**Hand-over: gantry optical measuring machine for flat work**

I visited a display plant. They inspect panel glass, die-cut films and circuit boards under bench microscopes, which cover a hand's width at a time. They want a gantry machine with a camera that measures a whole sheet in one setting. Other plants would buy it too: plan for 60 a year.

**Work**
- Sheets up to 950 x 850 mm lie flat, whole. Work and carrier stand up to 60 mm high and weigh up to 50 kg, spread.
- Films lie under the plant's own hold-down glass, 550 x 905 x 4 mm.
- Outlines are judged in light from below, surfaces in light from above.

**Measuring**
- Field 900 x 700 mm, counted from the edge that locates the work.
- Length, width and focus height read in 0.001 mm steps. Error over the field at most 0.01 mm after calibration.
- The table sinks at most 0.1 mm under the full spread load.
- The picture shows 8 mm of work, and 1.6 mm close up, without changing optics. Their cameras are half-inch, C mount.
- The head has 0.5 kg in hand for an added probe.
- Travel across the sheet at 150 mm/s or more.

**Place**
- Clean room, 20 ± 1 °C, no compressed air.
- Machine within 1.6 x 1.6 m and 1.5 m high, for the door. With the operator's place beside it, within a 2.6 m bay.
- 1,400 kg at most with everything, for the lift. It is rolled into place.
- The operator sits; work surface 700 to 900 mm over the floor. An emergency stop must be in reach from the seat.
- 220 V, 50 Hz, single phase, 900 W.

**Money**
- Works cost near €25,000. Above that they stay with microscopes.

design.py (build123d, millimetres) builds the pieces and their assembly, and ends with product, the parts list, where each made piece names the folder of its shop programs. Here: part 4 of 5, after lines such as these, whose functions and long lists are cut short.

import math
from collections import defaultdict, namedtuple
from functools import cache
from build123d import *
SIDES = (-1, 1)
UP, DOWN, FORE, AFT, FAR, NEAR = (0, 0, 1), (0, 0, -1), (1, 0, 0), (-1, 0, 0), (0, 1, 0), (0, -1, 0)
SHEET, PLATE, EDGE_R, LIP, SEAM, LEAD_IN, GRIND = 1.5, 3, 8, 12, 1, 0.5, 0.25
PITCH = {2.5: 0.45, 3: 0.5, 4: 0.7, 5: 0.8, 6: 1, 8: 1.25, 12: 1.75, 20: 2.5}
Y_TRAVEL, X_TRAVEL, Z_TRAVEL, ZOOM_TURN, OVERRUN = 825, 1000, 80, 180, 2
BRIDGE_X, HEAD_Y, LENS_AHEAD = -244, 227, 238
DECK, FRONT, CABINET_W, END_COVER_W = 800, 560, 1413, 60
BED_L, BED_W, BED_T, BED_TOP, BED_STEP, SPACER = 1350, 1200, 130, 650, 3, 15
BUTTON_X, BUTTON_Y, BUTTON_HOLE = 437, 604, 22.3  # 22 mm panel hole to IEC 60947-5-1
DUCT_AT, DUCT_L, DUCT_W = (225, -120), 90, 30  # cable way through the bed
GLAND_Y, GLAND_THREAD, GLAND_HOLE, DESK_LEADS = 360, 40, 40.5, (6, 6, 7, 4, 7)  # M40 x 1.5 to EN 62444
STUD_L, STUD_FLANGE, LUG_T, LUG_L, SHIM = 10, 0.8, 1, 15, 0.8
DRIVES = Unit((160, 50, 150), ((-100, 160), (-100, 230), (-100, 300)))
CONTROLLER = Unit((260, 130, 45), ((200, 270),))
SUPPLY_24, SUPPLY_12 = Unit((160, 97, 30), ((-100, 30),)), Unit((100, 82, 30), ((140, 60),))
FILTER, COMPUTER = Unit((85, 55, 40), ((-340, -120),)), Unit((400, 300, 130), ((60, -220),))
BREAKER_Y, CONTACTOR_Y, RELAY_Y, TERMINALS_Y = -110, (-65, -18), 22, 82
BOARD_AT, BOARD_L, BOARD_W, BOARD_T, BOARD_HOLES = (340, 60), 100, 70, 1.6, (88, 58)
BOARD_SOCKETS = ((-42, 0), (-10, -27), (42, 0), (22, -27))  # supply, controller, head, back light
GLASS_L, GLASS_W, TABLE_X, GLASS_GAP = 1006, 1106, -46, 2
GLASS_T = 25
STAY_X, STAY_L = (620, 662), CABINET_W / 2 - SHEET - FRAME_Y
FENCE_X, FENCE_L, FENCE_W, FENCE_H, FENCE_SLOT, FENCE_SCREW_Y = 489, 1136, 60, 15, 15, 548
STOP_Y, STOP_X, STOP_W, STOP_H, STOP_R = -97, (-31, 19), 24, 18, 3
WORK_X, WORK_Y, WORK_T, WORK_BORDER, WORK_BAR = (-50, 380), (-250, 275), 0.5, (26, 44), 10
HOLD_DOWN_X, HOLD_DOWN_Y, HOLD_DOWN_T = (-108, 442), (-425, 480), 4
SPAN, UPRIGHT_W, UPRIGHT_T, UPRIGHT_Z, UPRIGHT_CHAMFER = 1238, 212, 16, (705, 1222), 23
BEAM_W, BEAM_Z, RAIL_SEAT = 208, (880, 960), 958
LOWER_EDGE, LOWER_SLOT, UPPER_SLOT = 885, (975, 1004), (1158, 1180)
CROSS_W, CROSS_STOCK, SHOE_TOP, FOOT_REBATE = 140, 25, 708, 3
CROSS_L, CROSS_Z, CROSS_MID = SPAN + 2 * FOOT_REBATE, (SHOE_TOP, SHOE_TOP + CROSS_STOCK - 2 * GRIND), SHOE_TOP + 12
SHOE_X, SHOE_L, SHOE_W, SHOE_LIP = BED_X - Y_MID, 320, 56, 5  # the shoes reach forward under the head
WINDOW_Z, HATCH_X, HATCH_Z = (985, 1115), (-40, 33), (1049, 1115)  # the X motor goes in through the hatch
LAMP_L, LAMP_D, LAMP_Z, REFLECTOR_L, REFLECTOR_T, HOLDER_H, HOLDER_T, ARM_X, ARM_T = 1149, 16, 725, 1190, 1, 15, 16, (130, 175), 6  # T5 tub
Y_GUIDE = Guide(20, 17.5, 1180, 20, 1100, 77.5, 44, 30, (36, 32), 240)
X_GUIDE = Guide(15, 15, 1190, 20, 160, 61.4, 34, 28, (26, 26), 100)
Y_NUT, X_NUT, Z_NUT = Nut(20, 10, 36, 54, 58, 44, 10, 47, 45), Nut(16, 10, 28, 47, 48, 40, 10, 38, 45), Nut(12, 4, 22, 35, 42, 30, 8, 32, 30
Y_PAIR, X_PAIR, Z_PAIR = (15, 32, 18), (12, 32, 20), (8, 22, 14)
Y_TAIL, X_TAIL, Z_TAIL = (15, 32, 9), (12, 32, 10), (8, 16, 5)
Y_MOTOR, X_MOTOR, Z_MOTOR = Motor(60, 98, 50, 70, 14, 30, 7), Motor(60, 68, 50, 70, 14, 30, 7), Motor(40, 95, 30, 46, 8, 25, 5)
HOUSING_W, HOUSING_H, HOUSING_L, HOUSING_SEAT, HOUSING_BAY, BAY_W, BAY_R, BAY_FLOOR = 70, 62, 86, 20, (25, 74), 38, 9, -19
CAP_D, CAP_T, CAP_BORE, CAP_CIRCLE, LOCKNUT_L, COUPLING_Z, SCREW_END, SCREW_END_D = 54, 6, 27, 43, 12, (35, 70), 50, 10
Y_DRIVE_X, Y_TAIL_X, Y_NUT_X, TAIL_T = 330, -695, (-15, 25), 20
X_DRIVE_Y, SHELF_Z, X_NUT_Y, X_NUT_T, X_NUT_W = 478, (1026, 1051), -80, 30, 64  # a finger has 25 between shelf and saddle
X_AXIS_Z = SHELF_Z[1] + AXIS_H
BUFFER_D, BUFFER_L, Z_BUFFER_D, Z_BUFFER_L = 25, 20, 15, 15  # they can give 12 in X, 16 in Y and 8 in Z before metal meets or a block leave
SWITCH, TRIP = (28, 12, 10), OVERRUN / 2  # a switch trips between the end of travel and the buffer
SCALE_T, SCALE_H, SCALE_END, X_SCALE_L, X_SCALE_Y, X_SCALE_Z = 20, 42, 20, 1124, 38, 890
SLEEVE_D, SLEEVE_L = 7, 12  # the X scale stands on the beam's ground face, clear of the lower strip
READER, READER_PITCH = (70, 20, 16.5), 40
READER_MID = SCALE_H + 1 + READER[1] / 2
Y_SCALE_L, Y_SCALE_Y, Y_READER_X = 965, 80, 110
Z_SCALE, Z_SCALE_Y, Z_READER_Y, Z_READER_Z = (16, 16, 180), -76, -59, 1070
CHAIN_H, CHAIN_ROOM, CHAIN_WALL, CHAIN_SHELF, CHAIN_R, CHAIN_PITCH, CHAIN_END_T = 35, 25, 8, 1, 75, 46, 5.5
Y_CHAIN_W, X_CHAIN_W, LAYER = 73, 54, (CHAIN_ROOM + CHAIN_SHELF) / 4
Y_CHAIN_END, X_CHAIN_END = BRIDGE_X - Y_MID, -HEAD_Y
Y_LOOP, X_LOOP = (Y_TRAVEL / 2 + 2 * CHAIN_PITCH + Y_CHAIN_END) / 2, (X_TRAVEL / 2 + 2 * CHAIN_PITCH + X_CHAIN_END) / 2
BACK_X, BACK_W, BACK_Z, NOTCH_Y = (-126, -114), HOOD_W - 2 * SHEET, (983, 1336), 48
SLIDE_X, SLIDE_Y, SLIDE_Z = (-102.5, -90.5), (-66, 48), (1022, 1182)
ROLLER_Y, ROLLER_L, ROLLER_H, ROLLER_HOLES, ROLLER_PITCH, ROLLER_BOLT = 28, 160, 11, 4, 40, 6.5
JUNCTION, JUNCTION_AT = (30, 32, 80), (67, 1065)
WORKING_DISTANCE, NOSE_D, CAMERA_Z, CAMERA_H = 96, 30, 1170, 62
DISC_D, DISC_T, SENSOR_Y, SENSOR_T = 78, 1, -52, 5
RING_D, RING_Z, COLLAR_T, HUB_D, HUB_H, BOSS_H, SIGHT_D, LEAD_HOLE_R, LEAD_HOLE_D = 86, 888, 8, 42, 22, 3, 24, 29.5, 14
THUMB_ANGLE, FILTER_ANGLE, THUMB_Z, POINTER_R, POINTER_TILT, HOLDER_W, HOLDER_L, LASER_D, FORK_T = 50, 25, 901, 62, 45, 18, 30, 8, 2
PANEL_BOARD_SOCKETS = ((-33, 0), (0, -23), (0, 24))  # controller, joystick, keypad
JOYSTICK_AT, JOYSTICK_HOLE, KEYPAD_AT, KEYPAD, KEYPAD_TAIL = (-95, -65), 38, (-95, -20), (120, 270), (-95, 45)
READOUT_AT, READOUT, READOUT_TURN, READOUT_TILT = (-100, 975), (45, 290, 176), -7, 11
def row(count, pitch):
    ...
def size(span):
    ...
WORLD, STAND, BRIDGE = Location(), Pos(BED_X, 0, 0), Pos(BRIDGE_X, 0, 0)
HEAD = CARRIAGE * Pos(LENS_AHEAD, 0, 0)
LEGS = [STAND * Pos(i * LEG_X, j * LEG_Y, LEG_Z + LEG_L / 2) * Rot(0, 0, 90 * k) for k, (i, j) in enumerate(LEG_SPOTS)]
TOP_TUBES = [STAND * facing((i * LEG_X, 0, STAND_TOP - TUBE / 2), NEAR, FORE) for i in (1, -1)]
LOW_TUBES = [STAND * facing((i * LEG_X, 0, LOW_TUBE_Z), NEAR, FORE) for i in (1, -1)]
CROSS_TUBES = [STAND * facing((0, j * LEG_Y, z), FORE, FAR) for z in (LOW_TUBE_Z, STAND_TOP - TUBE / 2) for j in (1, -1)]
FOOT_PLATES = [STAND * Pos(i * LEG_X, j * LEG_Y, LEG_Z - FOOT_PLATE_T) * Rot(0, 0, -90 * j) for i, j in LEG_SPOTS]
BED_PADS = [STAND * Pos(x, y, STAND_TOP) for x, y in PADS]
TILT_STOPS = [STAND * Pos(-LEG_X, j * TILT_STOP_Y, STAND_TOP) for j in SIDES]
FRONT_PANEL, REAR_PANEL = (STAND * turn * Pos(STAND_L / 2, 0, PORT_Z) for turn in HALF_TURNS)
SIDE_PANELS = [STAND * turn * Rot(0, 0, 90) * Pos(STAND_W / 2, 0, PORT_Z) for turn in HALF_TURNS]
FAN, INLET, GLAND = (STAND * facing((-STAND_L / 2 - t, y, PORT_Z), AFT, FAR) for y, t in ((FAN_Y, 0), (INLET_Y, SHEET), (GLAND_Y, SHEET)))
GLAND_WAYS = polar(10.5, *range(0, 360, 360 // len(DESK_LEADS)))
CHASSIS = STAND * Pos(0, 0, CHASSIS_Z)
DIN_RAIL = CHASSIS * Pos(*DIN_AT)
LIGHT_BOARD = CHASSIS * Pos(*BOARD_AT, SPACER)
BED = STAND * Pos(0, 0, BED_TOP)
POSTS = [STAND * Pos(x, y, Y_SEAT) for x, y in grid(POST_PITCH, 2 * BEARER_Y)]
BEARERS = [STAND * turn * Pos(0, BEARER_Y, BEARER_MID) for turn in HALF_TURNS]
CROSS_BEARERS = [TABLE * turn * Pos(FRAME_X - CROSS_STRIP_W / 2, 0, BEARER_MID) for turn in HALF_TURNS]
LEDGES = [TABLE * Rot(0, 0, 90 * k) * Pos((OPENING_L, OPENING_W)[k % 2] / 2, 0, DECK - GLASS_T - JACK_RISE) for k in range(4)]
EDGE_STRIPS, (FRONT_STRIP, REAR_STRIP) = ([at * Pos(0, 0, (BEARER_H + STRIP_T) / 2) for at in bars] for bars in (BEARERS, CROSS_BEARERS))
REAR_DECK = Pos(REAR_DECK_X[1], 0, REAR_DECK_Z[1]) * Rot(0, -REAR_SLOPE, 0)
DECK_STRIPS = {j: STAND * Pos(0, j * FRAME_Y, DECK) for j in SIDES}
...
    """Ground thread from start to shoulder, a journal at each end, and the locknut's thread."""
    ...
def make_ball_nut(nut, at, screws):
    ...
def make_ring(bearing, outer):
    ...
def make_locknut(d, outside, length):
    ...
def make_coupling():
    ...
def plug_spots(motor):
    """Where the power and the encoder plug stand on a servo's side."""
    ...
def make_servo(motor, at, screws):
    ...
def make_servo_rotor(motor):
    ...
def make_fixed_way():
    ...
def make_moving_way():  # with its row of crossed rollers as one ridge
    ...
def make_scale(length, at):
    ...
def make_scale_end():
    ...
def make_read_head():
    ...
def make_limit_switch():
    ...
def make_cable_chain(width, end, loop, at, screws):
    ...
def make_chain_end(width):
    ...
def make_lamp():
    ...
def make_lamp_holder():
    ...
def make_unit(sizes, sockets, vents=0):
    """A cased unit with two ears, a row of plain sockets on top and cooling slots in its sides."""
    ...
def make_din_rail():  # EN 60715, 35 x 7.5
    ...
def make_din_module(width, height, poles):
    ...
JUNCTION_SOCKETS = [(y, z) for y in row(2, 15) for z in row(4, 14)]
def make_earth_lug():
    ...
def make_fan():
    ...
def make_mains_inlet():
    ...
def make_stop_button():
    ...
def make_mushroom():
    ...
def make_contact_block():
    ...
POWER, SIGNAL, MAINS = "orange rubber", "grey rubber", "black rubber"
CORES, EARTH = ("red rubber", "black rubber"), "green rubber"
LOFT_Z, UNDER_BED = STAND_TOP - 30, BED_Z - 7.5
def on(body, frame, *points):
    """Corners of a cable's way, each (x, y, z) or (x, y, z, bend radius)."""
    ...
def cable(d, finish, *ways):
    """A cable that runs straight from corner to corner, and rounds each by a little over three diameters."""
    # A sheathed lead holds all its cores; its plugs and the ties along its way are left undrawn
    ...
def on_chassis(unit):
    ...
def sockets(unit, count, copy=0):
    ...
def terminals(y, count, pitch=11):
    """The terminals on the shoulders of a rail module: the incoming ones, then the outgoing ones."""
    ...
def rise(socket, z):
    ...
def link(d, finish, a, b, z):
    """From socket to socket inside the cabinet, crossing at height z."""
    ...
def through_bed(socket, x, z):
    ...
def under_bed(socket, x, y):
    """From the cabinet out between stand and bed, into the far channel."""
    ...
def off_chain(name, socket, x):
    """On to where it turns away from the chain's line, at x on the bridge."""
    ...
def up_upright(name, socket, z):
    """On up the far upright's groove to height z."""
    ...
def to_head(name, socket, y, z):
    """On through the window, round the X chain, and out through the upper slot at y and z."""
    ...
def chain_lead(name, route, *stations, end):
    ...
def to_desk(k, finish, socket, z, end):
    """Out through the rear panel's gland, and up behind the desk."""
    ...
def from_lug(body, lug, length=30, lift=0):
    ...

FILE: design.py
def earth_wires(blocks):
    """Granite, powder coat and guides don't conduct, so panels, aprons, table frame, bridge and head each get a wire."""
    pe = [at * Pos(x, 0) for at in blocks for x in row(2, 8)]
    plate, (far, near, front, rear) = EARTH_SCREW.faces[0], STUD_LUGS[4:]
    stud, frame, bridge = from_lug("base", far, lift=4), from_lug("base", FRAME_EARTH_SCREW.faces[0], lift=4), from_lug("bridge", BRIDGE_EARTH_SCREW.faces[0], 115)
    ways = [on("base", INLET, (8, 15, -30), (8, 15, -70)) + rise(plate * Pos(LUG_L - 4.6, 0, 5), 280)[::-1], rise(plate * Pos(LUG_L - 1.4, 0, 5), 372) + rise(pe[0], 372)[::-1]]
    ways += [rise(pe[1 + k], 382 + 4 * k) + rise(lug * Pos(LUG_L, 0, 2.5), 382 + 4 * k)[::-1] for k, lug in enumerate(STUD_LUGS[:4])]
    ways.append(under_bed(pe[5], -450, stud[1].at.Y) + on("base", WORLD, (-450, stud[1].at.Y, stud[1].at.Z)) + stud[::-1])
    ways += [from_lug("base", a, lift=4) + on("base", STAND, (i * (BED_L + SPACER) / 2, j * stud[1].at.Y, stud[1].at.Z)) + from_lug("base", b, lift=4)[::-1]
             for a, b, i, j in ((far, rear, -1, 1), (rear, near, -1, -1), (near, front, 1, -1))]
    ways.append(under_bed(pe[6], -440, BESIDE_BED) + on("base", WORLD, (-440, BESIDE_BED, BED_TOP - 25), (frame[1].at.X, BESIDE_BED, BED_TOP - 25)) + frame[::-1])
    return [*[cable(3, EARTH, way) for way in ways],
            chain_lead("bridge earth", off_chain, pe[7], 10, end=on("bridge", BRIDGE, (10, BED_W / 2, 690), (-CROSS_W / 2 - 2.5, BED_W / 2, 690)) + bridge[::-1]),
            chain_lead("head earth", to_head, pe[8], NOTCH_Y + 14, UPPER_ROW, end=from_lug("carriage", HEAD_EARTH_SCREW.faces[0], 21)[::-1])]


def from_junction(k, x, aside=0):
    y, z = JUNCTION_SOCKETS[k]
    return on("carriage", JUNCTION_BOX * Pos(0, aside), (JUNCTION[0] + 6, y, z), (x - BACK_X[1], y, z))


SLOT_MID, BESIDE_BED = sum(UPPER_SLOT) / 2, BED_W / 2 + 10
LOWER_ROW, UPPER_ROW = SLOT_MID - 4, SLOT_MID + 4

def harness():
    y_drive, x_drive, z_drive = drives = [sockets(DRIVES, 5, k) for k in range(3)]
    control, volts_24, volts_12, line_filter, pc = sockets(CONTROLLER, 15), sockets(SUPPLY_24, 4), sockets(SUPPLY_12, 2), sockets(FILTER, 2), sockets(COMPUTER, 5)
    breaker, (first, second), relay, mains = terminals(BREAKER_Y, 1), [terminals(y, 4) for y in CONTACTOR_Y], terminals(RELAY_Y, 4, 5), terminals(TERMINALS_Y, 6)
    board_in, board_data, board_out, board_lamp = (LIGHT_BOARD * Pos(x, y, BOARD_T) for x, y in BOARD_SOCKETS)

    cables = [cable(7, MAINS, on("base", INLET, (0, 0, -30), (0, 0, -60)), on("base", INLET, (0, 30, -110)), rise(breaker[0], 296)[::-1]),
              link(7, MAINS, breaker[1], line_filter[1], 320), link(7, MAINS, line_filter[0], mains[0], 350), link(7, MAINS, mains[1], first[0], 338), link(7, MAINS, first[4], second[0], 324),
              link(6, MAINS, mains[6], volts_24[0], 400), link(6, MAINS, mains[7], volts_12[0], 432), link(6, MAINS, mains[8], pc[0], 416),
              link(4, SIGNAL, relay[0], first[3], 362), link(4, SIGNAL, relay[1], second[7], 356), link(4, SIGNAL, relay[2], control[10], 378), link(4, SIGNAL, volts_24[1], relay[3], 344),
              link(4, SIGNAL, volts_24[3], control[0], 320),
              *[cable(2, core, rise(volts_24[2] * Pos(0, 2 * j), 392 + 2 * j), on("base", FAN, (58, 2 * j - 30, -70), (58, 2 * j - 30, -25))) for j, core in zip(SIDES, CORES)],
              link(5, SIGNAL, volts_12[1], board_in, 290), link(4, SIGNAL, control[12], board_data, 310), link(5, SIGNAL, control[11], pc[4], 390)]
    for k, drive in enumerate(drives):
        cables += [link(6, MAINS, second[4 + k], drive[0], 424), link(4, SIGNAL, relay[5 + k], drive[3], 444 + 5 * k), link(5, SIGNAL, drive[4], control[1 + k], 400 + 6 * k)]

    # On the bed: Y motor, Y limit switches, stop buttons
    for k, (plug, d, finish) in enumerate(zip(plug_spots(Y_MOTOR), (8, 6), (POWER, SIGNAL))):
        at = (Y_MOTOR_AT * Pos(*plug)).position
        cables.append(cable(d, finish, through_bed(y_drive[1 + k], 30 - 20 * k, at.Z + 12 * k), on("base", WORLD, (at.X, DUCT_AT[1], at.Z + 12 * k), (at.X, at.Y - 7, at.Z))))
    for k, switch in enumerate(Y_SWITCHES):
        cables.append(cable(3, SIGNAL, through_bed(control[4] * Pos(0, 8 * k - 4), 10 * k - 30, BED_TOP + 5), on("base", switch, (SWITCH[0] + 60, 0, 5), (SWITCH[0], 0, 5))))
    cables.append(cable(4, SIGNAL, under_bed(relay[4], 250, BED_W / 2 - 15), on("base", WORLD, (380, BED_W / 2 - 15, UNDER_BED), (BUTTON_X + 73, BESIDE_BED, UNDER_BED)),
                        on("base", BUTTONS[0] * Pos(0, BESIDE_BED - BUTTON_Y), (73, 0, -21), (15, 0, -21))))
    # From the first button to the second, over the front cover's hem
    far, near = (on("base", at * Pos(0, j * 11), (15, 0, -21), (103, 0, -21), (103, 0, UNDER_BED - DECK)) for j, at in zip((1, -1), BUTTONS))
    cables.append(cable(4, SIGNAL, far, near[::-1]))

    # On the bridge: X motor, X limit switches, Y read head, lamp
    (plug_x, power_y, _), (_, encoder_y, _) = (tuple((BRIDGE.inverse() * X_MOTOR_AT * Pos(0, 7) * Pos(*plug)).position) for plug in plug_spots(X_MOTOR))
    cables += [chain_lead("X power", up_upright, x_drive[1], X_AXIS_Z, end=on("bridge", BRIDGE, (plug_x - 17, power_y, X_AXIS_Z), (plug_x, power_y, X_AXIS_Z))),
               chain_lead("X encoder", up_upright, x_drive[2], X_AXIS_Z, end=on("bridge", BRIDGE, (plug_x, encoder_y + 4, X_AXIS_Z)))]
    for k, (name, switch) in enumerate(zip(("near switch", "far switch"), X_SWITCHES)):
        x, y, z = -13.5 - 3.5 * k, SPAN / 2 - 11, WINDOW_Z[0] + 17
        down = on("bridge", BEAM, (x, y, z - BEAM_Z[1]), (x, y, 5), (x, switch.position.Y, 5)) + on("bridge", switch, (SWITCH[0], 0, 5))
        cables.append(chain_lead(name, up_upright, control[5] * Pos(0, 8 * k - 4), z, end=down))
    beside_shoe, behind, (reader_y, reader_z) = (Y_GUIDE.gauge + SHOE_W) / 2 + 8, -CROSS_W / 2 - 9, (Y_SCALE_Y + READER_MID, BED_TOP + 10)
    holder_y, lamp_x = (LAMP_L + HOLDER_T) / 2, LENS_AHEAD - HOLDER_H
    cables += [chain_lead("Y scale", off_chain, control[6], 25, end=on("bridge", BRIDGE, (25, beside_shoe, 670), (behind, beside_shoe, 670), (behind, beside_shoe, CROSS_MID), (behind, reader_y, CROSS_MID),
                                                                       (behind, reader_y, reader_z), (Y_READER_X - READER[0] / 2, reader_y, reader_z))),
               chain_lead("lamp", off_chain, board_lamp, 40, end=on("bridge", BRIDGE, (40, beside_shoe, 695), (130, beside_shoe, 695), (lamp_x - 28, holder_y + 28, LAMP_Z),
                                                                    (lamp_x + 6, holder_y + 28, LAMP_Z), (lamp_x + 6, holder_y + HOLDER_T / 2, LAMP_Z))),
               cable(2, CORES[1], *[on("bridge", BRIDGE, (lamp_x + 14, j * (holder_y + HOLDER_T / 2), LAMP_Z + 5), (lamp_x + 14, j * (holder_y + 17), LAMP_Z + 5), (lamp_x - 5, j * (holder_y + 17), LAMP_Z + 5))[::j] for j in (1, -1)])]

    # Into the head. Leads to the focus slide hang in loops that take up its travel
    top, box_x, box_top = CAMERA_Z + CAMERA_H + 7, BACK_X[1] + 22, JUNCTION_AT[1] + JUNCTION[2] / 2
    power, encoder = ((HEAD.inverse() * Z_MOTOR_AT * Pos(9, 0) * Pos(*plug)).position for plug in plug_spots(Z_MOTOR))
    cables += [chain_lead("head", to_head, control[7], 55, LOWER_ROW, end=on("carriage", HEAD, (box_x, 55, LOWER_ROW), (box_x, 55, box_top))),
               chain_lead("lights", to_head, board_out, 62, LOWER_ROW, end=on("carriage", HEAD, (box_x, 62, LOWER_ROW), (box_x, 62, box_top))),
               chain_lead("X scale", to_head, control[13], 67.5, LOWER_ROW, end=on("carriage", HEAD, (-70, 67.5, LOWER_ROW), (-70, 67.5, X_SCALE_Z + READER_MID), (BACK_X[1], 71, X_SCALE_Z + READER_MID))),
               chain_lead("Z scale", to_head, control[14], 72.5, LOWER_ROW, end=on("carriage", HEAD, (-44, 72.5, LOWER_ROW), (-44, 67, 1110), (-44, 67, 1015))
                          + on("slide", HEAD, (-44, 34, 1015), (-44, 34, 1085), (-44, Z_READER_Y, 1085), (-44, Z_READER_Y, 1012), (SLIDE_X[0] - 5, Z_READER_Y, 1012), (SLIDE_X[0] - 5, Z_READER_Y, Z_READER_Z - 18))),
               chain_lead("camera", to_head, pc[1], 56, UPPER_ROW, end=on("carriage", HEAD, (-76, 56, UPPER_ROW), (-76, 56, 1270), (-26, 56, 1270), (-26, 56, 1165))
                          + on("slide", HEAD, (14, 42, 1165), (14, 42, top), (3, 11, top))),
               chain_lead("Z encoder", to_head, z_drive[2], 70, UPPER_ROW, end=on("carriage", HEAD, (-45, 70, UPPER_ROW), (-45, -30, encoder.Z), (-44, encoder.Y, encoder.Z))),
               chain_lead("Z power", to_head, z_drive[1], 80.5, SLOT_MID, end=on("carriage", HEAD, (-36, 80.5, SLOT_MID), (-36, -25, power.Z), (-40, power.Y, power.Z)))]

    # In the head, from the junction box
    low, high = (on("carriage", at, (SWITCH[0] + 20, 12 * j, 7), (SWITCH[0] + 5, 0, 5), (SWITCH[0], 0, 5)) for j, at in zip(SIDES, Z_SWITCHES))
    cables += [cable(3, SIGNAL, from_junction(0, -62), on("carriage", HEAD, (-62, 59.5, low[0].at.Z)), low),
               cable(3, SIGNAL, from_junction(3, -62), on("carriage", HEAD, (-62, 47, 1140), (-62, 47, high[0].at.Z)), high),
               cable(4, SIGNAL, from_junction(7, -30), on("carriage", HEAD, (-30, 79, 990)), on("slide", ZOOM_MOTOR, (0, -37, 50), (0, -37, -27), (0, -20, -27))),
               cable(3, SIGNAL, from_junction(6, -22), on("carriage", HEAD, (-22, 74.5, 940)),
                     on("slide", HEAD, (-34, 20, 945), (-34, -40, 965), (0, SENSOR_Y + 6, 965)), on("slide", SENSOR, (0, 6, -6.5))),
               cable(3.5, MAINS, from_junction(1, -50), on("carriage", HEAD, (-50, 59.5, 968), (-102, -20, 968), (-102, -66, 968)),
                     on("slide", HEAD, (-102, -66, 920, 30), (-56, -56, 920), (-LEAD_HOLE_R, 0, 922), (-LEAD_HOLE_R, 0, RING_Z - BOSS_H))),
               *[cable(1.5, core, from_junction(5, -44, j), on("carriage", HEAD, (-44, 74.5 + j, 958 + j), (-92, -10, 958 + j), (-92, -58, 958 + j)),
                       on("slide", POINTER, (-j, 0, HOLDER_L / 2 + 22), (-j, 0, HOLDER_L / 2 + 2))) for j, core in zip(SIDES, CORES)]]

    # To the console: its board, with joystick and keypad; readout, monitor, keyboard
    (line, stick, pad), (_, desk_y, gland_z) = [PANEL_BOARD * Pos(x, y, BOARD_T) for x, y in PANEL_BOARD_SOCKETS], CONSOLE_GLAND.position
    readout, monitor, keys = READOUT_ON * READOUT_FACE * Pos(-READOUT[0], 0, 60), MONITOR_ON * MONITOR_FACE * Pos(-360, 0, 110), KEYBOARD_SHELF * Pos(20, -190, 9)
    cables += [to_desk(0, SIGNAL, control[8], gland_z, on("base", WORLD, (-540, desk_y, gland_z), (-205, desk_y, gland_z)) + rise(line, gland_z)[::-1]),
               cable(4, SIGNAL, on("base", JOYSTICK, (-18, 0, -26)), rise(stick, gland_z + 30)[::-1]),
               cable(1, SIGNAL, on("base", PANEL * Pos(*KEYPAD_TAIL), (0, 0, 0), (0, 0, -26)), rise(pad, gland_z)[::-1]),
               to_desk(1, SIGNAL, control[9], 930, on("base", readout, (-60, 0, 0), (0, 0, 0))),
               to_desk(2, MAINS, pc[2], 850, on("base", monitor, (-70, 0, 0), (0, 0, 0))),
               to_desk(3, MAINS, pc[3], keys.position.Z, on("base", keys, (-300, 0, 0), (0, 0, 0))),
               to_desk(4, MAINS, mains[10], 850, on("base", monitor, (-90, 45, 0), (0, 45, 0)))]
    return cables + earth_wires([*mains[2:6], mains[11]])


# ================================================================ order of assembly
BODIES = defaultdict(list, base=[])


def copies(piece, *numbers):
    return [f"{piece}-{n}" for n in numbers or [1]]


def put(body, what, way=None, travel=None, **more):
    """One step; what is a piece, a list of copies, a group or a fastening. It also enters the copies in their body."""
    if isinstance(what, Fastening):
        what, way, travel = what.copies, way or [round(v, 4) for v in Plane(what.faces[0]).z_dir], travel or what.length + 2
    names = what if isinstance(what, list) else [what] if what[0] == "@" else copies(what)
    for name, owner in zip(names, body if isinstance(body, tuple) else [body] * len(names)):
        BODIES[owner] += [name] * (name[0] != "@")
    return {"put": names, **({"from": list(way), "travel": travel or 300} if way else {}), **more}


def each(body, screws):
    """A step for each screw of a fastening whose screws point different ways."""
    return [put(body, some(screws, k)) for k in range(len(screws.faces))]


def aside(body, screws, way, travel=300):
    """Screws that come in sideways, and then go home."""
    return put(body, screws.copies, path=[[round(v * (screws.length + 10), 2) for v in Plane(screws.faces[0]).z_dir], [v * travel for v in way]])


def some(screws, *ks):
    return screws._replace(faces=[screws.faces[k] for k in ks], copies=[screws.copies[k] for k in ks])


def group(name, way, travel, *steps, **more):
    return [{"group": name, "steps": list(steps)}, put("base", "@" + name, way, travel, **more)]


def earthed(cover, *welded):
    """A cover with its earth stud and what else is welded to it; lug and nut follow the powder coat."""
    k = EARTHED.index(cover)
    way = [round(v) for v in Plane(EARTH_STUDS[k]).z_dir]
    return [put("base", [cover]), put("base", copies("Earth stud", k + 1), way), *welded, put("base", copies("Earth lug", k + 1), way), put("base", EARTH_NUTS[k], travel=100)]


def under_apron(way, out):
    """A panel's way in: below the apron, up, and onto the stand."""
    return [[v * out for v in way], [0, 0, -10], [v * 300 for v in way]]


def lugs(body, screws):
    first = EARTH_LUGS.index(screws.faces[0]) + 1
    return [put(body, screws._replace(copies=copies("Earth lug", *range(first, first + len(screws.faces))))), put(body, screws)]


def bearing(name, fixed, turning, way):
    return put((fixed, turning), [f"{name} outer-1", f"{name} inner-1"], way, 70)


def screw_drive(axis, n, fixed, moving, way, nut_screws, cap_screws):
    """A ball screw with its nut bracket, bearings, housing and coupling, built on the bench."""
    rotor, back = f"{axis} screw", [-v for v in way]
    return [put((rotor, moving), [f"{axis} ball screw-1", f"{axis} ball nut-1"]), put(moving, f"{axis} nut bracket", way, 700), put(moving, nut_screws),
            put(fixed, f"{axis} bearing cap", way, 70), bearing(f"{axis} fixed bearing", fixed, rotor, way), put(rotor, f"{axis} locknut", way, 40),
            put(fixed, copies("Drive housing", n), way, 70), put(fixed, cap_screws), put(rotor, copies("Coupling", n), way, 70), bearing(f"{axis} tail bearing", fixed, rotor, back)]


def servo(axis, fixed, way, screws):
    return [put((fixed, f"{axis} screw"), [f"{axis} motor-1", f"{axis} motor rotor-1"], way, 120), put(fixed, screws)]

def build_order():
    base, bridge, carriage, slide = "base", "bridge", "carriage", "slide"
    aim = list(Plane(POINTER).z_dir)
    return [
        # Stand, electrics and bed
        *group("stand", UP, 600, put(base, copies("Leg", 1, 2, 3, 4)), put(base, copies("Low tube", 1, 2), UP), put(base, copies("Cross tube", 1, 2), UP), put(base, copies("Top tube", 1, 2), UP),
               put(base, copies("Cross tube", 3, 4), UP), put(base, copies("Foot plate", 1, 2, 3, 4), DOWN), put(base, copies("Bed pad", 1, 2, 3), UP), put(base, copies("Tilt stop", 1, 2), UP), put(base, PEGS),
               put(base, copies("Foot nut", 1, 2, 3, 4), DOWN), put(base, FEET),
               *[put(base, [f"Castor-{n}", f"Castor wheel-{n}"], DOWN, 30) for n in (1, 2, 3, 4)]),
        *group("electrics", None, None, put(base, "Electrical plate"), put(base, copies("Servo drive", 1, 2), UP),
               *[put(base, name, UP) for name in ("Focus drive", "Motion controller", "Control supply", "Light supply", "Mains filter", "Computer", "DIN rail")],
               *[put(base, screws) for screws in (*UNIT_SCREWS.values(), DIN_SCREWS, BOARD_SPACERS)], *lugs(base, EARTH_SCREW),
               put(base, copies("Contactor", 1, 2), UP), *[put(base, name, UP) for name in ("Breaker", "Safety relay", "Terminal blocks", "Light control board")], put(base, BOARD_SCREWS),
               path=[[0, 0, 12], [1100, 0, 0]]),
        put(base, CHASSIS_SCREWS.copies, path=[[0, 0, 190], [1100, 0, 0]]), put(base, "Granite bed", UP),
        # Y axis
        put(base, copies("Y rail", 1, 2), UP), put(base, Y_RAIL_SCREWS), put(bridge, copies("Y block", 1, 2), AFT, 480), put(bridge, copies("Y block", 3, 4), FORE, 600),
        *group("Y drive", UP, 200, *screw_drive("Y", 1, base, bridge, FORE, Y_NUT_SCREWS, Y_CAP_SCREWS), *servo("Y", base, FORE, Y_MOTOR_SCREWS), put(base, "Tail block", AFT, 40)),
        put(base, Y_HOUSING_SCREWS), put(base, TAIL_SCREWS), put(base, copies("Buffer block", 1, 2, 3, 4), UP), put(base, BUFFER_BLOCK_SCREWS), *each(base, Y_BUFFERS),
        put(base, copies("Limit switch", 1, 2), UP), put(base, Y_SWITCH_SCREWS),
        put((base, base, base, bridge), ["Y scale-1", "Y scale end-1", "Y scale end-2", "Y read head-1"], UP), put(base, Y_SCALE_SCREWS),
        put(bridge, copies("Bridge shoe", 1, 2), UP), put(bridge, Y_BLOCK_SCREWS),
        *group("cross member", UP, 200, put(bridge, "Cross member"), put(bridge, "Y reader bracket", DOWN), put(bridge, Y_READER_BRACKET_SCREWS), *lugs(bridge, BRIDGE_EARTH_SCREW)),
        put(bridge, SHOE_SCREWS), put(bridge, SHOE_PINS), put(bridge, Y_BRACKET_SCREWS), put(bridge, Y_READER_SCREWS, travel=60),
        put(bridge, copies("Lamp arm", 1, 2), UP), put(bridge, ARM_SCREWS),
        *group("back light", UP, 200, put(bridge, "Reflector"), put(bridge, copies("Lamp holder", 1, 2), FORE), put(bridge, HOLDER_SCREWS)), put(bridge, REFLECTOR_SCREWS), put(bridge, "Lamp", FORE, 700),
        *group("Y chain", FAR, 300, put(base, "Y chain tray"), put(base, "Y cable chain", UP), put(base, Y_CHAIN_SCREWS), put(bridge, "Y chain end", UP)), put(base, Y_TRAY_SCREWS),
        # The portal is built on the bench and lowered by a hoist; its uprights land on the cross member
        *group("portal", UP, 300, put(bridge, "Beam core"), put(bridge, copies("Beam end", 1), FAR), put(bridge, copies("Beam end", 2), NEAR), *[put(bridge, pin) for pin in BEAM_PINS],
               put(bridge, copies("X rail", 1, 2), UP), put(bridge, X_RAIL_SCREWS), put(carriage, copies("X block", 1, 2), FAR, 500), put(carriage, copies("X block", 3, 4), FAR, 400),
               put(bridge, copies("Limit switch", 3, 4), UP), put(bridge, X_SWITCH_SCREWS), put(bridge, "Slot guard", FORE), put(bridge, GUARD_SCREWS),
               put(bridge, "Lower strip", FORE), put(bridge, LOWER_STRIP_SCREWS), put(bridge, copies("Scale sleeve", *range(1, len(SLEEVES) + 1)), FORE, 30),
               put((bridge, bridge, bridge, carriage), ["X scale-1", "X scale end-1", "X scale end-2", "X read head-1"], FORE), put(bridge, X_SCALE_SCREWS), put(bridge, X_SCALE_MID_SCREWS),
               *group("saddle", UP, 200, put(carriage, "Saddle"), put(carriage, "Riser", UP), put(carriage, RISER_SCREWS)), put(carriage, X_BLOCK_SCREWS),
               *group("far upright", FAR, 300, put(bridge, "Far upright"), put(bridge, "Drive shelf", NEAR), put(bridge, SHELF_BOLTS)), put(bridge, BEAM_BOLTS[1]),
               put(bridge, "Near upright", NEAR), put(bridge, BEAM_BOLTS[-1])),
        *[put(bridge, screws[j]) for screws in (FOOT_BOLTS, FOOT_PINS) for j in SIDES],
        put(bridge, "Tow arm", FAR), put(bridge, TOW_ARM_SCREWS), put(bridge, Y_TOW_SCREWS),
        # The X screw and its motor go in, and come out again, with the portal standing
        *group("X drive", None, None, *screw_drive("X", 2, bridge, carriage, FAR, X_NUT_SCREWS, X_CAP_SCREWS), path=[[0, 13, 0], [0, 0, 300]]),
        put(bridge, X_HOUSING_SCREWS), put(carriage, X_BRACKET_SCREWS), *servo("X", bridge, FAR, X_MOTOR_SCREWS),
        # Table
        put(base, POST_STUDS),
        *group("table frame", None, None, put(base, copies("Cross bearer", 1, 2)), put(base, copies("Glass bearer", 1), FAR), put(base, copies("Glass bearer", 2), NEAR), *[put(base, bolts) for bolts in FRAME_BOLTS],
               put(base, copies("Glass ledge", 1, 2, 3, 4), UP), *[aside(base, screws, UP) for screws in LEDGE_SCREWS], put(base, JACKS, UP),
               put(base, copies("Edge strip", 1, 2), UP), put(base, ["Front strip-1", "Rear strip-1"], UP), *lugs(base, FRAME_EARTH_SCREW), path=[[0, 0, 12], [1500, 0, 0]]),
        put(base, BEARER_SCREWS), put(base, "Table glass", path=[[0, 0, GLASS_T + 3], [1200, 0, 0]]), *[put(base, screws, travel=50) for screws in SIDE_SCREWS],
        put(base, "Rear deck", UP), put(base, REAR_DECK_SCREWS, travel=300), *[aside(base, screws, UP) for screws in CHEEK_SCREWS],
        *group("far deck", FORE, 1400, put(base, "Far deck strip"), put(base, ["Stop button-1", "Stop button mushroom-1"], UP), put(base, "Stop button contacts", DOWN)),
        *group("near deck", FORE, 1400, put(base, "Near deck strip"), put(base, ["Stop button-2", "Stop button mushroom-2"], UP), put(base, copies("Stop button contacts", 2), DOWN)),
        *[put(base, screws) for screws in DECK_SCREWS],
        # X chain and beam covers
        put(bridge, copies("X buffer block", 1, 2), AFT), *group("X chain", UP, 300, put(bridge, "X chain tray"), put(bridge, "X cable chain", UP), put(bridge, X_CHAIN_SCREWS)),
        put(bridge, X_TRAY_SCREWS), *[put(bridge, X_BUFFERS[j]) for j in SIDES], put(carriage, "Top bracket", UP), put(carriage, YOKE_SCREWS),
        *group("X tow arm", UP, 200, put(carriage, "X chain end"), put(carriage, "X tow arm", UP), put(carriage, X_TOW_SCREWS)), put(carriage, X_ARM_SCREWS),
        put(bridge, "Groove cover", FAR), put(bridge, GROOVE_SCREWS),
        put(bridge, "Middle strip", FORE), put(bridge, MIDDLE_SHIMS, FORE, 800), *[aside(bridge, MIDDLE_SCREWS[j], UP) for j in SIDES],
        put(bridge, copies("Cover angle", 1, 2), UP), *[put(bridge, screws[j]) for screws in (ANGLE_SCREWS, ANGLE_BOLTS) for j in SIDES],
        put(bridge, "Top cover", UP, 400), put(bridge, COVER_TOP_SCREWS), put(bridge, COVER_REAR_SCREWS),
        # Head
        *group("head plate", FORE, 200, put(carriage, "Head plate"), put(carriage, "Focus tail block", FORE), put(carriage, Z_TAIL_SCREWS),
               put(carriage, copies("Focus limit switch", 1, 2), FORE), put(carriage, Z_SWITCH_SCREWS), put(carriage, Z_BUFFERS[0]), put(carriage, copies("Z fixed way", 1, 2), FORE), put(carriage, FIXED_WAY_SCREWS),
               put(carriage, "Z scale", FORE), put(carriage, Z_SCALE_SCREWS), *lugs(carriage, HEAD_EARTH_SCREW)),
        put(carriage, BACK_SCREWS), put(carriage, BACK_PINS), put(carriage, "X reader bracket", FORE), put(carriage, X_READER_BRACKET_SCREWS), put(carriage, X_READER_SCREWS),
        *group("focus slide", UP, 500, put(slide, "Focus plate"), put(slide, "Lens clamp", FORE), put(slide, CLAMP_SCREWS), put(slide, CLAMP_PINS), put(slide, "Z nut bracket", FORE), put(slide, Z_BRACKET_SCREWS),
               put(slide, copies("Z moving way", 1, 2), AFT), put(slide, MOVING_WAY_SCREWS), put(slide, "Z read head", AFT), put(slide, Z_READER_SCREWS),
               put(slide, "Zoom plate", DOWN), put(slide, ZOOM_PLATE_SCREWS), put((slide, "zoom rotor"), ["Zoom motor-1", "Zoom motor rotor-1"], UP), put(slide, ZOOM_MOTOR_SCREWS),
               put("zoom rotor", "Zoom pinion", DOWN), put("zoom rotor", PINION_SCREW),
               *group("lens", DOWN, 300, put((slide, "zoom"), ["Zoom lens-1", "Zoom ring-1"]), put("zoom", "Zoom gear", DOWN), put("zoom", GEAR_SCREW), put("zoom", "Index disc", DOWN), put("zoom", DISC_SCREWS)),
               put(slide, PINCH_SCREW), put(slide, "Zoom home sensor", FORE), put(slide, SENSOR_NUTS, DOWN, 150), put(slide, SENSOR_SCREWS)),
        put(slide, PRELOAD_SCREWS, travel=50), put(carriage, "Junction box", FAR), put(carriage, JUNCTION_SCREWS),
        *group("Z drive", UP, 400, put(("Z screw", slide), ["Z ball screw-1", "Z ball nut-1"]), bearing("Z tail bearing", carriage, "Z screw", DOWN), put(carriage, "Z bearing cap", UP, 70),
               bearing("Z fixed bearing", carriage, "Z screw", UP), put("Z screw", "Z locknut", UP), put(carriage, "Focus bearing block", UP, 70), put(carriage, Z_CAP_SCREWS), put(carriage, Z_BUFFERS[1])),
        aside(slide, some(Z_NUT_SCREWS, 0, 3), FAR), aside(slide, some(Z_NUT_SCREWS, 1, 2), NEAR), put(carriage, Z_HEAD_SCREWS),
        *group("Z motor", UP, 300, put(carriage, "Focus motor plate"), put((carriage, "Z rotor"), ["Z motor-1", "Z motor rotor-1"], DOWN), put(carriage, Z_MOTOR_SCREWS)), put(carriage, Z_PLATE_SCREWS),
        *group("belt drive", UP, 100, put(("Z screw", "Z rotor"), ["Screw pulley-1", "Pulley-1"]), put(carriage, "Belt", in_place="wound")), put(slide, "Camera", UP),
        *group("ring light", DOWN, 25, put(slide, "Ring light collar"), put(slide, "Ring light board", DOWN), put(slide, RING_BOARD_SCREWS), put(slide, "Ring light diffuser", DOWN), put(slide, SHADE_SCREWS), put(slide, FILTER_SCREW),
               *group("pointer", UP, 100, put(slide, "Pointer holder"), put(slide, "Laser pointer", aim, 40), put(slide, LASER_SCREW), put(slide, "Pointer fork", UP), *each(slide, PIVOT_SCREWS)), put(slide, FORK_SCREWS)),
        put(slide, THUMB_SCREW),
        *group("head cover", FORE, 300, put(carriage, "Head cover"), put(carriage, "Head cover top", UP)), *[put(carriage, screws) for screws in HOOD_SCREWS],
        # Covers and front rail
        put(base, copies("Cover bracket", 1, 2), FAR), put(base, copies("Cover bracket", 3, 4), NEAR), *[put(base, screws) for screws in (*BRACKET_SCREWS, *STAYS, HEM_SPACERS)],
        *group("far cover", FAR, 300, *earthed("Side cover-1")), *group("near cover", NEAR, 300, *earthed("Side cover-2")),
        *group("front cover", FORE, 300, *earthed("End cover-1", put(base, copies("End cover cap", 1), NEAR), put(base, copies("End cover cap", 2), FAR))),
        *group("rear cover", AFT, 300, *earthed("Rear cover-1", put(base, copies("End cover cap", 3), FAR), put(base, copies("End cover cap", 4), NEAR))),
        *[put(base, screws) for screws in (*APRON_SCREWS, *STAY_SCREWS, HEM_SCREWS)], *group("front panel", None, None, *earthed("Front panel-1"), path=under_apron(FORE, 60)),
        *group("far panel", None, None, *earthed("Side panel-1"), path=under_apron(FAR, 14)), *group("near panel", None, None, *earthed("Side panel-2"), path=under_apron(NEAR, 14)),
        *group("rear panel", None, None, *earthed("Rear panel-1"), put(base, "Fan", FORE), put(base, FAN_SCREWS), put(base, FAN_NUTS), put(base, "Mains inlet", AFT), put(base, INLET_SCREWS), put(base, INLET_NUTS),
               put(base, "Cabinet gland", AFT), put(base, copies("Gland nut", 1), FORE), path=under_apron(AFT, 60)),
        *[put(base, screws) for screws in PANEL_SCREWS], put(base, "Front rail", UP), put(base, FENCE_SCREWS),
        *[put(base, name, path=[[0, 0, 22], [700, 0, 0]]) for name in ("Work piece", "Hold-down glass")], put("stop", "Slot nut", NEAR, 600), put("stop", "Sliding stop", UP), put("stop", "Stop knob", UP),
        # Console
        *group("desk", FAR, 300, put(base, copies("Desk side", 1, 2)), put(base, copies("Desk rib", 4, 6), AFT), put(base, copies("Desk rib", 5, 7), FORE), put(base, "Desk back", AFT),
               *group("shelf", FORE, 300, put(base, "Keyboard shelf"), put(base, copies("Desk rib", 3), DOWN)),
               *group("desk top", UP, 300, put(base, "Desk top"), put(base, copies("Desk rib", 1, 2), DOWN)), put(base, copies("Desk foot", 1, 2), DOWN),
               put(base, copies("Tube plug", 1, 2), FORE), put(base, copies("Tube plug", 3, 4), AFT), put(base, copies("Rubber foot", 1, 2, 3, 4), DOWN)),
        *group("console", UP, 300, put(base, "Console top"), put(base, copies("Console side", 1), NEAR), put(base, copies("Console side", 2), FAR), put(base, "Console gland", AFT),
               put(base, copies("Gland nut", 2), path=[[80, 0, 0], [0, 0, -120]]), put(base, "Keypad", UP),
               put(base, ["Joystick-1", "Joystick grip-1", "Joystick button-1"], list(Plane(PANEL).z_dir)), put(base, JOYSTICK_SCREWS), put(base, JOYSTICK_NUTS, travel=120), put(base, "Readout", UP), put(base, READOUT_SCREWS, travel=120),
               *group("console base", DOWN, 100, put(base, "Console base"), put(base, copies("Standoff", 1, 2, 3, 4), DOWN), put(base, "Console board", UP), put(base, PANEL_BOARD_SCREWS), put(base, copies("Rubber foot", 5, 6, 7, 8), DOWN)),
               *[put(base, screws) for screws in CONSOLE_SCREWS]),
        put(base, ["Monitor-1", "Monitor bezel-1", "Monitor screen-1"], UP), put(base, "Keyboard", FORE)]


def joins():
    # Stand and beam: MIG fillet welds. Covers and console: TIG, dressed flush. Desk: TIG stitches. Earth studs: capacitor discharge
    welds = [(f"Leg-{n}", f"{piece}-{k}") for n, end, side in ((1, 1, 1), (2, 2, 1), (3, 2, 2), (4, 1, 2)) for piece, k in (("Top tube", end), ("Low tube", end), ("Cross tube", side), ("Foot plate", n))]
    welds += [(f"Top tube-{n}", f"Cross tube-{k}") for n in (1, 2) for k in (3, 4)] + [(f"Bed pad-{n}", f"Top tube-{k}") for n, k in ((1, 1), (2, 1), (3, 2))]
    welds += [(f"End cover cap-{n}", "End cover-1" if n < 3 else "Rear cover-1") for n in (1, 2, 3, 4)] + [("Head cover top-1", "Head cover-1")]
    welds += [pair for n in (1, 2) for pair in ((f"Beam end-{n}", "Beam core-1"), (f"Console side-{n}", "Console top-1"), (f"Desk foot-{n}", f"Desk side-{n}"))]
    welds += [(f"{piece}-1", side) for piece in ("Desk top", "Desk back", "Keyboard shelf") for side in copies("Desk side", 1, 2)]
    welds += [(f"Desk rib-{k + 1}", on_piece) for k, on_piece in enumerate(copies("Desk top", 1, 1) + copies("Keyboard shelf") + copies("Desk side", 1, 1, 2, 2))]
    welds += [(cover, f"Earth stud-{k + 1}") for k, cover in enumerate(EARTHED)] + [(stop, "Top tube-2") for stop in copies("Tilt stop", 1, 2)]
    # m6 dowels in H7 holes and tail bearings on k5 journals are light drive fits that carry no torque; they are drawn at their nominal sizes
    pressed = [(pin, piece) for piece, sets in (("Cross member-1", (SHOE_PINS, *FOOT_PINS.values())), ("Saddle-1", [BACK_PINS]), ("Lens clamp-1", [CLAMP_PINS])) for pins in sets for pin in pins.copies]
    pressed += [(*pin.copies, f"Beam end-{2 - k % 2}") for k, pin in enumerate(BEAM_PINS)]
    pressed += [pair for n in (1, 2, 3, 4) for pair in ((f"Tube plug-{n}", f"Desk foot-{2 - n % 2}"), (f"Standoff-{n}", "Console base-1"))]
    pressed += [(f"{axis} tail bearing inner-1", f"{axis} ball screw-1") for axis in "XYZ"] + list(zip(PEGS.copies, copies("Bed pad", 1, 2, 3)))
    clamped = [(f"Coupling-{n}", f"{axis} {shaft}-1") for n, axis in ((1, "Y"), (2, "X")) for shaft in ("ball screw", "motor rotor")]
    clamped += [("Screw pulley-1", "Z ball screw-1"), ("Pulley-1", "Z motor rotor-1"), ("Lens clamp-1", "Zoom lens-1")]
    snapped = [(piece, "DIN rail-1") for piece in ("Breaker-1", "Contactor-1", "Contactor-2", "Safety relay-1", "Terminal blocks-1")] + [("Lamp-1", holder) for holder in copies("Lamp holder", 1, 2)]  # the lamp locks by a quarter turn
    glued = [(f"Rubber foot-{n}", f"Desk foot-{2 - n % 2}" if n < 5 else "Console base-1") for n in range(1, 9)] + [("Keypad-1", "Console top-1")]
    glued += list(zip(("Edge strip-1", "Edge strip-2", "Front strip-1", "Rear strip-1"), copies("Glass bearer", 1, 2) + copies("Cross bearer", 1, 2)))  # acrylic transfer tape
    resting = [("Granite bed-1", pad) for pad in copies("Bed pad", 1, 2, 3)] + [("Table glass-1", jack) for jack in JACKS.copies] + [(foot, "Desk top-1") for foot in copies("Rubber foot", 5, 6, 7, 8)]
    resting += [("Work piece-1", "Table glass-1"), ("Hold-down glass-1", "Work piece-1"), ("Monitor-1", "Desk top-1"), ("Keyboard-1", "Keyboard shelf-1")]
    return [[a, b, how] for how, pairs in (("weld", welds), ("press", pressed), ("clamp", clamped), ("snap", snapped), ("glue", glued), ("rests", resting)) for a, b in pairs]


# ================================================================ materials, finishes and catalogue names
STEEL, SHEET_STEEL, GALVANISED, ACETAL, BRASS = "mild steel S235", "steel DC01", "galvanised steel DX51D", "acetal (POM)", "brass C360"
STAINLESS, POLYCARBONATE = "stainless steel 304", "PC"
ALUMINIUM, EXTRUSION, SHEET_ALUMINIUM = "aluminium 6061-T6", "aluminium 6063-T6", "aluminium 5052-H32"
CREAM, GREY, ZINC, BLACKENED, ANODISED, BLACK_ANODISED = "#e2d9bc paint", "dark grey paint", "zinc steel", "blackened steel", "anodised aluminium", "#1c1c1e anodised aluminium"
SATIN = "#9d9480 anodised aluminium"
BLACK, DARK, WHITE, RED = "black plastic", "dark grey plastic", "white plastic", "#c0201e plastic"
CASTOR, E_STOP, JOG_STICK = "swivel castor 63 x 40, 500 kg, stem M12", "emergency stop button, 40 mm mushroom, 22 mm panel hole", "three-axis joystick with top button, 5 V"
TUBE_MONITOR = "15 inch tube monitor 220 V 70 W"
Y_GUIDEWAY, X_GUIDEWAY = (f"profile rail guide size {w}, HGR{w} with HGH{w}CA blocks, class P, preload ZA" for w in (Y_GUIDE.w, X_GUIDE.w))
Z_GUIDEWAY = f"crossed roller guide VR4-{ROLLER_L}"
Y_SCREW_SET, X_SCREW_SET, Z_SCREW_SET = (f"ground ball screw {nut.d} x {nut.lead}, C3, with preloaded flange nut" for nut in (Y_NUT, X_NUT, Z_NUT))
Y_FIXED, X_FIXED, Z_FIXED = (f"angular contact ball bearing pair {number} DF, sealed" for number in (7002, 7201, 708))
Y_SERVO, X_SERVO = "AC servo motor 220 V 400 W, 1.27 N m, 3000 rpm, with encoder", "AC servo motor 220 V 200 W, 0.64 N m, 3000 rpm, with encoder"
Z_SERVO, ZOOM_STEPPER = "AC servo motor 220 V 30 W, 0.095 N m, 3000 rpm, with encoder and 24 V brake 0.29 N m", "stepper motor NEMA 11, 0.06 N m, 24 V 0.67 A"
Y_ENCODER, X_ENCODER, Z_ENCODER = (f"glass scale linear encoder, 0.5 um, 5 V, measuring length {travel + 26}" for travel in (Y_TRAVEL, X_TRAVEL, Z_TRAVEL))
Y_CARRIER, X_CARRIER = (f"cable chain {CHAIN_ROOM} x {w - 2 * CHAIN_WALL}, R{CHAIN_R}, {links} links, with snap-open bars, shelf and steel fixed end" for w, links in ((Y_CHAIN_W, 16), (X_CHAIN_W, 18)))
Y_CARRIER_END, X_CARRIER_END = (f"steel moving end bracket for a cable chain {CHAIN_ROOM} x {w - 2 * CHAIN_WALL}" for w in (Y_CHAIN_W, X_CHAIN_W))
ZOOM_LENS = "zoom lens 0.7 to 4.5 x, working distance 96, C mount, with grooved and pinned nose for a ring light"


def thread(male, d, start, end, pitch=None):
    return {"male": male, "d": d, "pitch": pitch or PITCH[d], "from": [0, 0, start], "to": [0, 0, end]}


def tapped_holes(part):
    return [{"male": False, "d": h.d, "pitch": PITCH[h.d], "from": list(h.mouth.position), "to": list((h.mouth * Pos(0, 0, -h.depth)).position)} for h in getattr(part, "holes", []) if h.kind == "tap"]


def made(maker, material, finish, threads=(), **more):
    return {"folder": maker.__name__.removeprefix("make_"), "material": material, "finish": finish, "threads": [*threads, *tapped_holes(maker())], **more}


def bought(name, finish, grams, **more):
    return {"bought": name, "finish": finish, "grams": grams, **more}


def thrust(newton_metres, nut):
    """What a ball screw makes of a motor's torque, at 85% efficiency."""
    return round(0.85 * 2 * math.pi * newton_metres * 1000 / nut.lead, -1)


def joint(name, kind, fixed, moves, at, axis, **more):
    return {"name": name, "type": kind, "on": fixed, "moves": moves, "at": list(at.position), "axis": list(axis), **more}


STOP_RANGE = above(ends(2 * FENCE_SCREW_Y - 1.9 * FENCE_SCREWS.d - STOP_W), STOP_Y)  # from screw head to screw head

if __name__ == "__main__":
    y_block, x_block = make_guide_block(Y_GUIDE, Y_BLOCKS[0], Y_BLOCK_SCREWS), make_guide_block(X_GUIDE, X_BLOCKS[0], X_BLOCK_SCREWS)
    y_chain, x_chain = make_cable_chain(Y_CHAIN_W, Y_CHAIN_END, Y_LOOP, Y_CHAIN, Y_CHAIN_SCREWS), make_cable_chain(X_CHAIN_W, X_CHAIN_END, X_LOOP, X_CHAIN, X_CHAIN_SCREWS)
    order = build_order()

    assembly = Compound(children=[
        *[at * make_leg() for at in LEGS],  # Leg
        *[at * make_top_tube() for at in TOP_TUBES],  # Top tube
        *[at * make_low_tube() for at in LOW_TUBES],  # Low tube
        *[at * make_cross_tube() for at in CROSS_TUBES],  # Cross tube
        *[at * make_foot_plate() for at in FOOT_PLATES],  # Foot plate
        *[at * make_bed_pad() for at in BED_PADS],  # Bed pad
        *[at * make_tilt_stop() for at in TILT_STOPS],  # Tilt stop
        *[at * make_levelling_foot() for at in FITTED["Levelling foot"]],  # Levelling foot
        *[at * make_foot_nut() for at in FEET.faces],  # Foot nut
        *[at * make_castor() for at in CASTORS.faces],  # Castor

        *[at * CASTOR_AXLE * make_castor_wheel() for at in CASTORS.faces],  # Castor wheel
        FRONT_PANEL * make_front_panel(),  # Front panel-1
        REAR_PANEL * make_rear_panel(),  # Rear panel-1
        *[at * make_side_panel() for at in SIDE_PANELS],  # Side panel
        FAN * make_fan(),  # Fan-1
        INLET * make_mains_inlet(),  # Mains inlet-1
        GLAND * make_gland(GLAND_WAYS, DESK_LEADS),  # Cabinet gland-1
        CONSOLE_GLAND * make_gland([(0, 0)], DESK_LEADS),  # Console gland-1
        *[at * Pos(0, 0, -SHEET) * make_gland_nut() for at in (GLAND, CONSOLE_GLAND)],  # Gland nut
        *[at * make_earth_stud() for at in EARTH_STUDS],  # Earth stud
        *[at * make_lock_nut(3) for at in FITTED["Lock nut M3"]],  # Lock nut M3
        *[at * make_lock_nut(4) for at in FITTED["Lock nut M4"]],  # Lock nut M4
        *[at * make_sleeve(9, 4.3, SHIM) for at in FITTED["Washer M4"]],  # Washer M4
        CHASSIS * make_electrical_plate(),  # Electrical plate-1
        *[at * make_unit(DRIVES.size, 5, 12) for at in on_chassis(DRIVES)[:2]],  # Servo drive
        on_chassis(DRIVES)[2] * make_unit(DRIVES.size, 5, 12),  # Focus drive-1
        on_chassis(CONTROLLER)[0] * make_unit(CONTROLLER.size, 15),  # Motion controller-1
        on_chassis(SUPPLY_24)[0] * make_unit(SUPPLY_24.size, 4, 14),  # Control supply-1
        on_chassis(SUPPLY_12)[0] * make_unit(SUPPLY_12.size, 2, 9),  # Light supply-1
        on_chassis(FILTER)[0] * make_unit(FILTER.size, 2),  # Mains filter-1
        on_chassis(COMPUTER)[0] * make_unit(COMPUTER.size, 5, 20),  # Computer-1
        DIN_RAIL * make_din_rail(),  # DIN rail-1
        DIN_RAIL * Pos(0, BREAKER_Y) * make_din_module(36, 76, 2),  # Breaker-1
        *[DIN_RAIL * Pos(0, y) * make_din_module(45, 88, 1) for y in CONTACTOR_Y],  # Contactor
        DIN_RAIL * Pos(0, RELAY_Y) * make_din_module(22.5, 112, 1),  # Safety relay-1
        DIN_RAIL * Pos(0, TERMINALS_Y) * make_din_module(78, 56, 12),  # Terminal blocks-1
        *[at * make_earth_lug() for at in EARTH_LUGS],  # Earth lug
        LIGHT_BOARD * make_light_control_board(),  # Light control board-1
        *[at * make_hex_spacer(STAY_L) for at in FITTED["Apron stay"]],  # Apron stay
        *[at * make_hex_spacer(SPACER) for at in FITTED["Hex spacer"]],  # Hex spacer
        BED * make_granite_bed(),  # Granite bed-1
        *[at * make_table_post() for at in POSTS],  # Table post
        *[at * make_glass_bearer() for at in BEARERS],  # Glass bearer
        *[at * make_cross_bearer() for at in CROSS_BEARERS],  # Cross bearer
        *[at * make_glass_ledge() for at in LEDGES],  # Glass ledge
        *[at * make_side_screw() for at in FITTED["Side screw"]],  # Side screw
        *[at * make_jack_screw() for at in FITTED["Jack screw"]],  # Jack screw
        *[at * make_edge_strip() for at in EDGE_STRIPS],  # Edge strip
        FRONT_STRIP * make_front_strip(),  # Front strip-1
        REAR_STRIP * make_rear_strip(),  # Rear strip-1
        Pos(TABLE_X, 0, DECK - GLASS_T) * make_pane(GLASS_L, GLASS_W, GLASS_T),  # Table glass-1
        Pos(sum(WORK_X) / 2, sum(WORK_Y) / 2, DECK) * make_work_piece(),  # Work piece-1
        Pos(sum(HOLD_DOWN_X) / 2, sum(HOLD_DOWN_Y) / 2, DECK + WORK_T) * make_pane(size(HOLD_DOWN_X), size(HOLD_DOWN_Y), HOLD_DOWN_T),  # Hold-down glass-1
        REAR_DECK * make_rear_deck(),  # Rear deck-1
        DECK_STRIPS[-1] * make_near_deck_strip(),  # Near deck strip-1
        DECK_STRIPS[1] * make_far_deck_strip(),  # Far deck strip-1
        *[at * make_side_cover() for at in SIDE_COVERS],  # Side cover
        *[at * make_cover_bracket() for at in COVER_BRACKETS],  # Cover bracket
        END_COVERS[0] * make_end_cover(),  # End cover-1
        END_COVERS[1] * make_rear_cover(),  # Rear cover-1
        *[at * make_end_cover_cap() for at in COVER_CAPS],  # End cover cap
        *[at * make_stop_button() for at in BUTTONS],  # Stop button
        *[at * make_mushroom() for at in BUTTONS],  # Stop button mushroom
        *[at * make_contact_block() for at in BUTTONS],  # Stop button contacts
        FENCE * make_front_rail(),  # Front rail-1
        STOP * make_sliding_stop(),  # Sliding stop-1
        STOP * Pos(0, 0, STOP_H) * make_stop_knob(),  # Stop knob-1
        STOP * make_slot_nut(),  # Slot nut-1
        *[at * make_rail(Y_GUIDE, Y_RAILS[0], Y_RAIL_SCREWS) for at in Y_RAILS],  # Y rail
        *[at * y_block for at in Y_BLOCKS],  # Y block
        Y_DRIVE * make_ball_screw(Y_NUT, Y_TAIL_X - Y_DRIVE_X, Y_CAP_NOSE, Y_PAIR, Y_TAIL, SCREW_END, SCREW_END_D),  # Y ball screw-1
        Y_NUT_AT * make_ball_nut(Y_NUT, Y_NUT_AT, Y_NUT_SCREWS),  # Y ball nut-1
        Y_DRIVE * Pos(0, 0, Y_CAP_NOSE) * make_ring(Y_PAIR, True),  # Y fixed bearing outer-1
        Y_DRIVE * Pos(0, 0, Y_CAP_NOSE) * make_ring(Y_PAIR, False),  # Y fixed bearing inner-1
        Y_TAIL_AT * Pos(0, 0, -Y_TAIL[2]) * make_ring(Y_TAIL, True),  # Y tail bearing outer-1
        Y_TAIL_AT * Pos(0, 0, -Y_TAIL[2]) * make_ring(Y_TAIL, False),  # Y tail bearing inner-1
        Y_DRIVE * Pos(0, 0, HOUSING_SEAT) * make_locknut(Y_PAIR[0], 25, 10),  # Y locknut-1
        *[at * make_drive_housing() for at in (Y_DRIVE, X_DRIVE)],  # Drive housing
        Y_DRIVE * make_y_bearing_cap(),  # Y bearing cap-1
        *[at * Pos(0, 0, COUPLING_Z[0]) * make_coupling() for at in (Y_DRIVE, X_DRIVE)],  # Coupling
        Y_MOTOR_AT * make_servo(Y_MOTOR, Y_MOTOR_AT, Y_MOTOR_SCREWS),  # Y motor-1
        Y_MOTOR_AT * make_servo_rotor(Y_MOTOR),  # Y motor rotor-1
        Y_TAIL_AT * make_tail_block(),  # Tail block-1
        Y_NUT_AT * make_y_nut_bracket(),  # Y nut bracket-1
        *[at * make_buffer_block() for at in BUFFER_BLOCKS],  # Buffer block
        *[at * make_x_buffer_block() for at in X_BUFFER_BLOCKS],  # X buffer block
        *[at * make_buffer(BUFFER_D, BUFFER_L, Y_BUFFERS) for at in FITTED["Buffer"]],  # Buffer
        *[at * make_limit_switch() for at in Y_SWITCHES + X_SWITCHES],  # Limit switch
        *[at * make_limit_switch() for at in Z_SWITCHES],  # Focus limit switch
        Y_SCALE * make_scale(Y_SCALE_L, Y_SCALE),  # Y scale-1
        *[at * make_scale_end() for at in Y_SCALE_ENDS],  # Y scale end
        Y_READER * make_read_head(),  # Y read head-1
        Y_READER_BRACKET * make_y_reader_bracket(),  # Y reader bracket-1
        Y_TRAY * make_y_chain_tray(),  # Y chain tray-1
        Y_CHAIN * y_chain,  # Y cable chain-1
        Y_TOW * make_chain_end(Y_CHAIN_W),  # Y chain end-1
        Y_TOW * make_tow_arm(),  # Tow arm-1
        *[at * make_bridge_shoe() for at in SHOES],  # Bridge shoe
        CROSS * make_cross_member(),  # Cross member-1
        *[at * make_lamp_arm() for at in LAMP_ARMS],  # Lamp arm
        REFLECTOR * make_reflector(),  # Reflector-1
        *[at * make_lamp_holder() for at in LAMP_HOLDERS],  # Lamp holder
        LAMP * make_lamp(),  # Lamp-1
        UPRIGHTS[-1] * make_near_upright(),  # Near upright-1
        UPRIGHTS[1] * make_far_upright(),  # Far upright-1
        GROOVE_COVER * make_groove_cover(),  # Groove cover-1
        BEAM * make_beam_core(),  # Beam core-1
        *[at * make_beam_end() for at in BEAM_ENDS],  # Beam end
        GUARD * make_slot_guard(),  # Slot guard-1
        LOWER_STRIP * make_lower_strip(),  # Lower strip-1
        MIDDLE_STRIP * make_middle_strip(),  # Middle strip-1
        TOP_COVER * make_top_cover(),  # Top cover-1
        *[at * make_cover_angle() for at in COVER_ANGLES],  # Cover angle
        *[at * make_rail(X_GUIDE, X_RAILS[0], X_RAIL_SCREWS) for at in X_RAILS],  # X rail
        *[at * x_block for at in X_BLOCKS],  # X block
        X_DRIVE * make_ball_screw(X_NUT, -SPAN / 2 - X_DRIVE_Y, 0, X_PAIR, X_TAIL, SCREW_END, SCREW_END_D),  # X ball screw-1
        X_NUT_AT * make_ball_nut(X_NUT, X_NUT_AT, X_NUT_SCREWS),  # X ball nut-1
        X_DRIVE * make_ring(X_PAIR, True),  # X fixed bearing outer-1
        X_DRIVE * make_ring(X_PAIR, False),  # X fixed bearing inner-1
        X_TAIL_AT * Pos(0, 0, -X_TAIL[2]) * make_ring(X_TAIL, True),  # X tail bearing outer-1
        X_TAIL_AT * Pos(0, 0, -X_TAIL[2]) * make_ring(X_TAIL, False),  # X tail bearing inner-1
        X_DRIVE * Pos(0, 0, HOUSING_SEAT) * make_locknut(X_PAIR[0], 22, 10),  # X locknut-1
        X_DRIVE * make_x_bearing_cap(),  # X bearing cap-1
        X_MOTOR_AT * make_servo(X_MOTOR, X_MOTOR_AT, X_MOTOR_SCREWS),  # X motor-1
        X_MOTOR_AT * make_servo_rotor(X_MOTOR),  # X motor rotor-1
        SHELF * make_drive_shelf(),  # Drive shelf-1
        X_NUT_AT * make_x_nut_bracket(),  # X nut bracket-1
        X_SCALE * make_scale(X_SCALE_L, X_SCALE),  # X scale-1
        *[at * make_scale_end() for at in X_SCALE_ENDS],  # X scale end
        *[at * make_sleeve(SLEEVE_D, 4.3, SLEEVE_L) for at in SLEEVES],  # Scale sleeve
        X_READER * make_read_head(),  # X read head-1
        X_READER_BRACKET * make_x_reader_bracket(),  # X reader bracket-1
        X_TRAY * make_x_chain_tray(),  # X chain tray-1
        X_CHAIN * x_chain,  # X cable chain-1
        X_TOW * make_chain_end(X_CHAIN_W),  # X chain end-1
        X_TOW * make_x_tow_arm(),  # X tow arm-1
        SADDLE * make_saddle(),  # Saddle-1
        RISER * make_riser(),  # Riser-1
        YOKE * make_top_bracket(),  # Top bracket-1
        BACK * make_head_plate(),  # Head plate-1
        *[at * make_fixed_way() for at in FIXED_WAYS],  # Z fixed way
        *[at * make_moving_way() for at in MOVING_WAYS],  # Z moving way
        SLIDE * make_focus_plate(),  # Focus plate-1
        Z_TAIL_AT * make_focus_tail_block(),  # Focus tail block-1
        Z_DRIVE * make_focus_bearing_block(),  # Focus bearing block-1
        Z_DRIVE * make_focus_motor_plate(),  # Focus motor plate-1
        *[at * make_buffer(Z_BUFFER_D, Z_BUFFER_L, Z_BUFFERS[0]) for at in FITTED["Focus buffer"]],  # Focus buffer
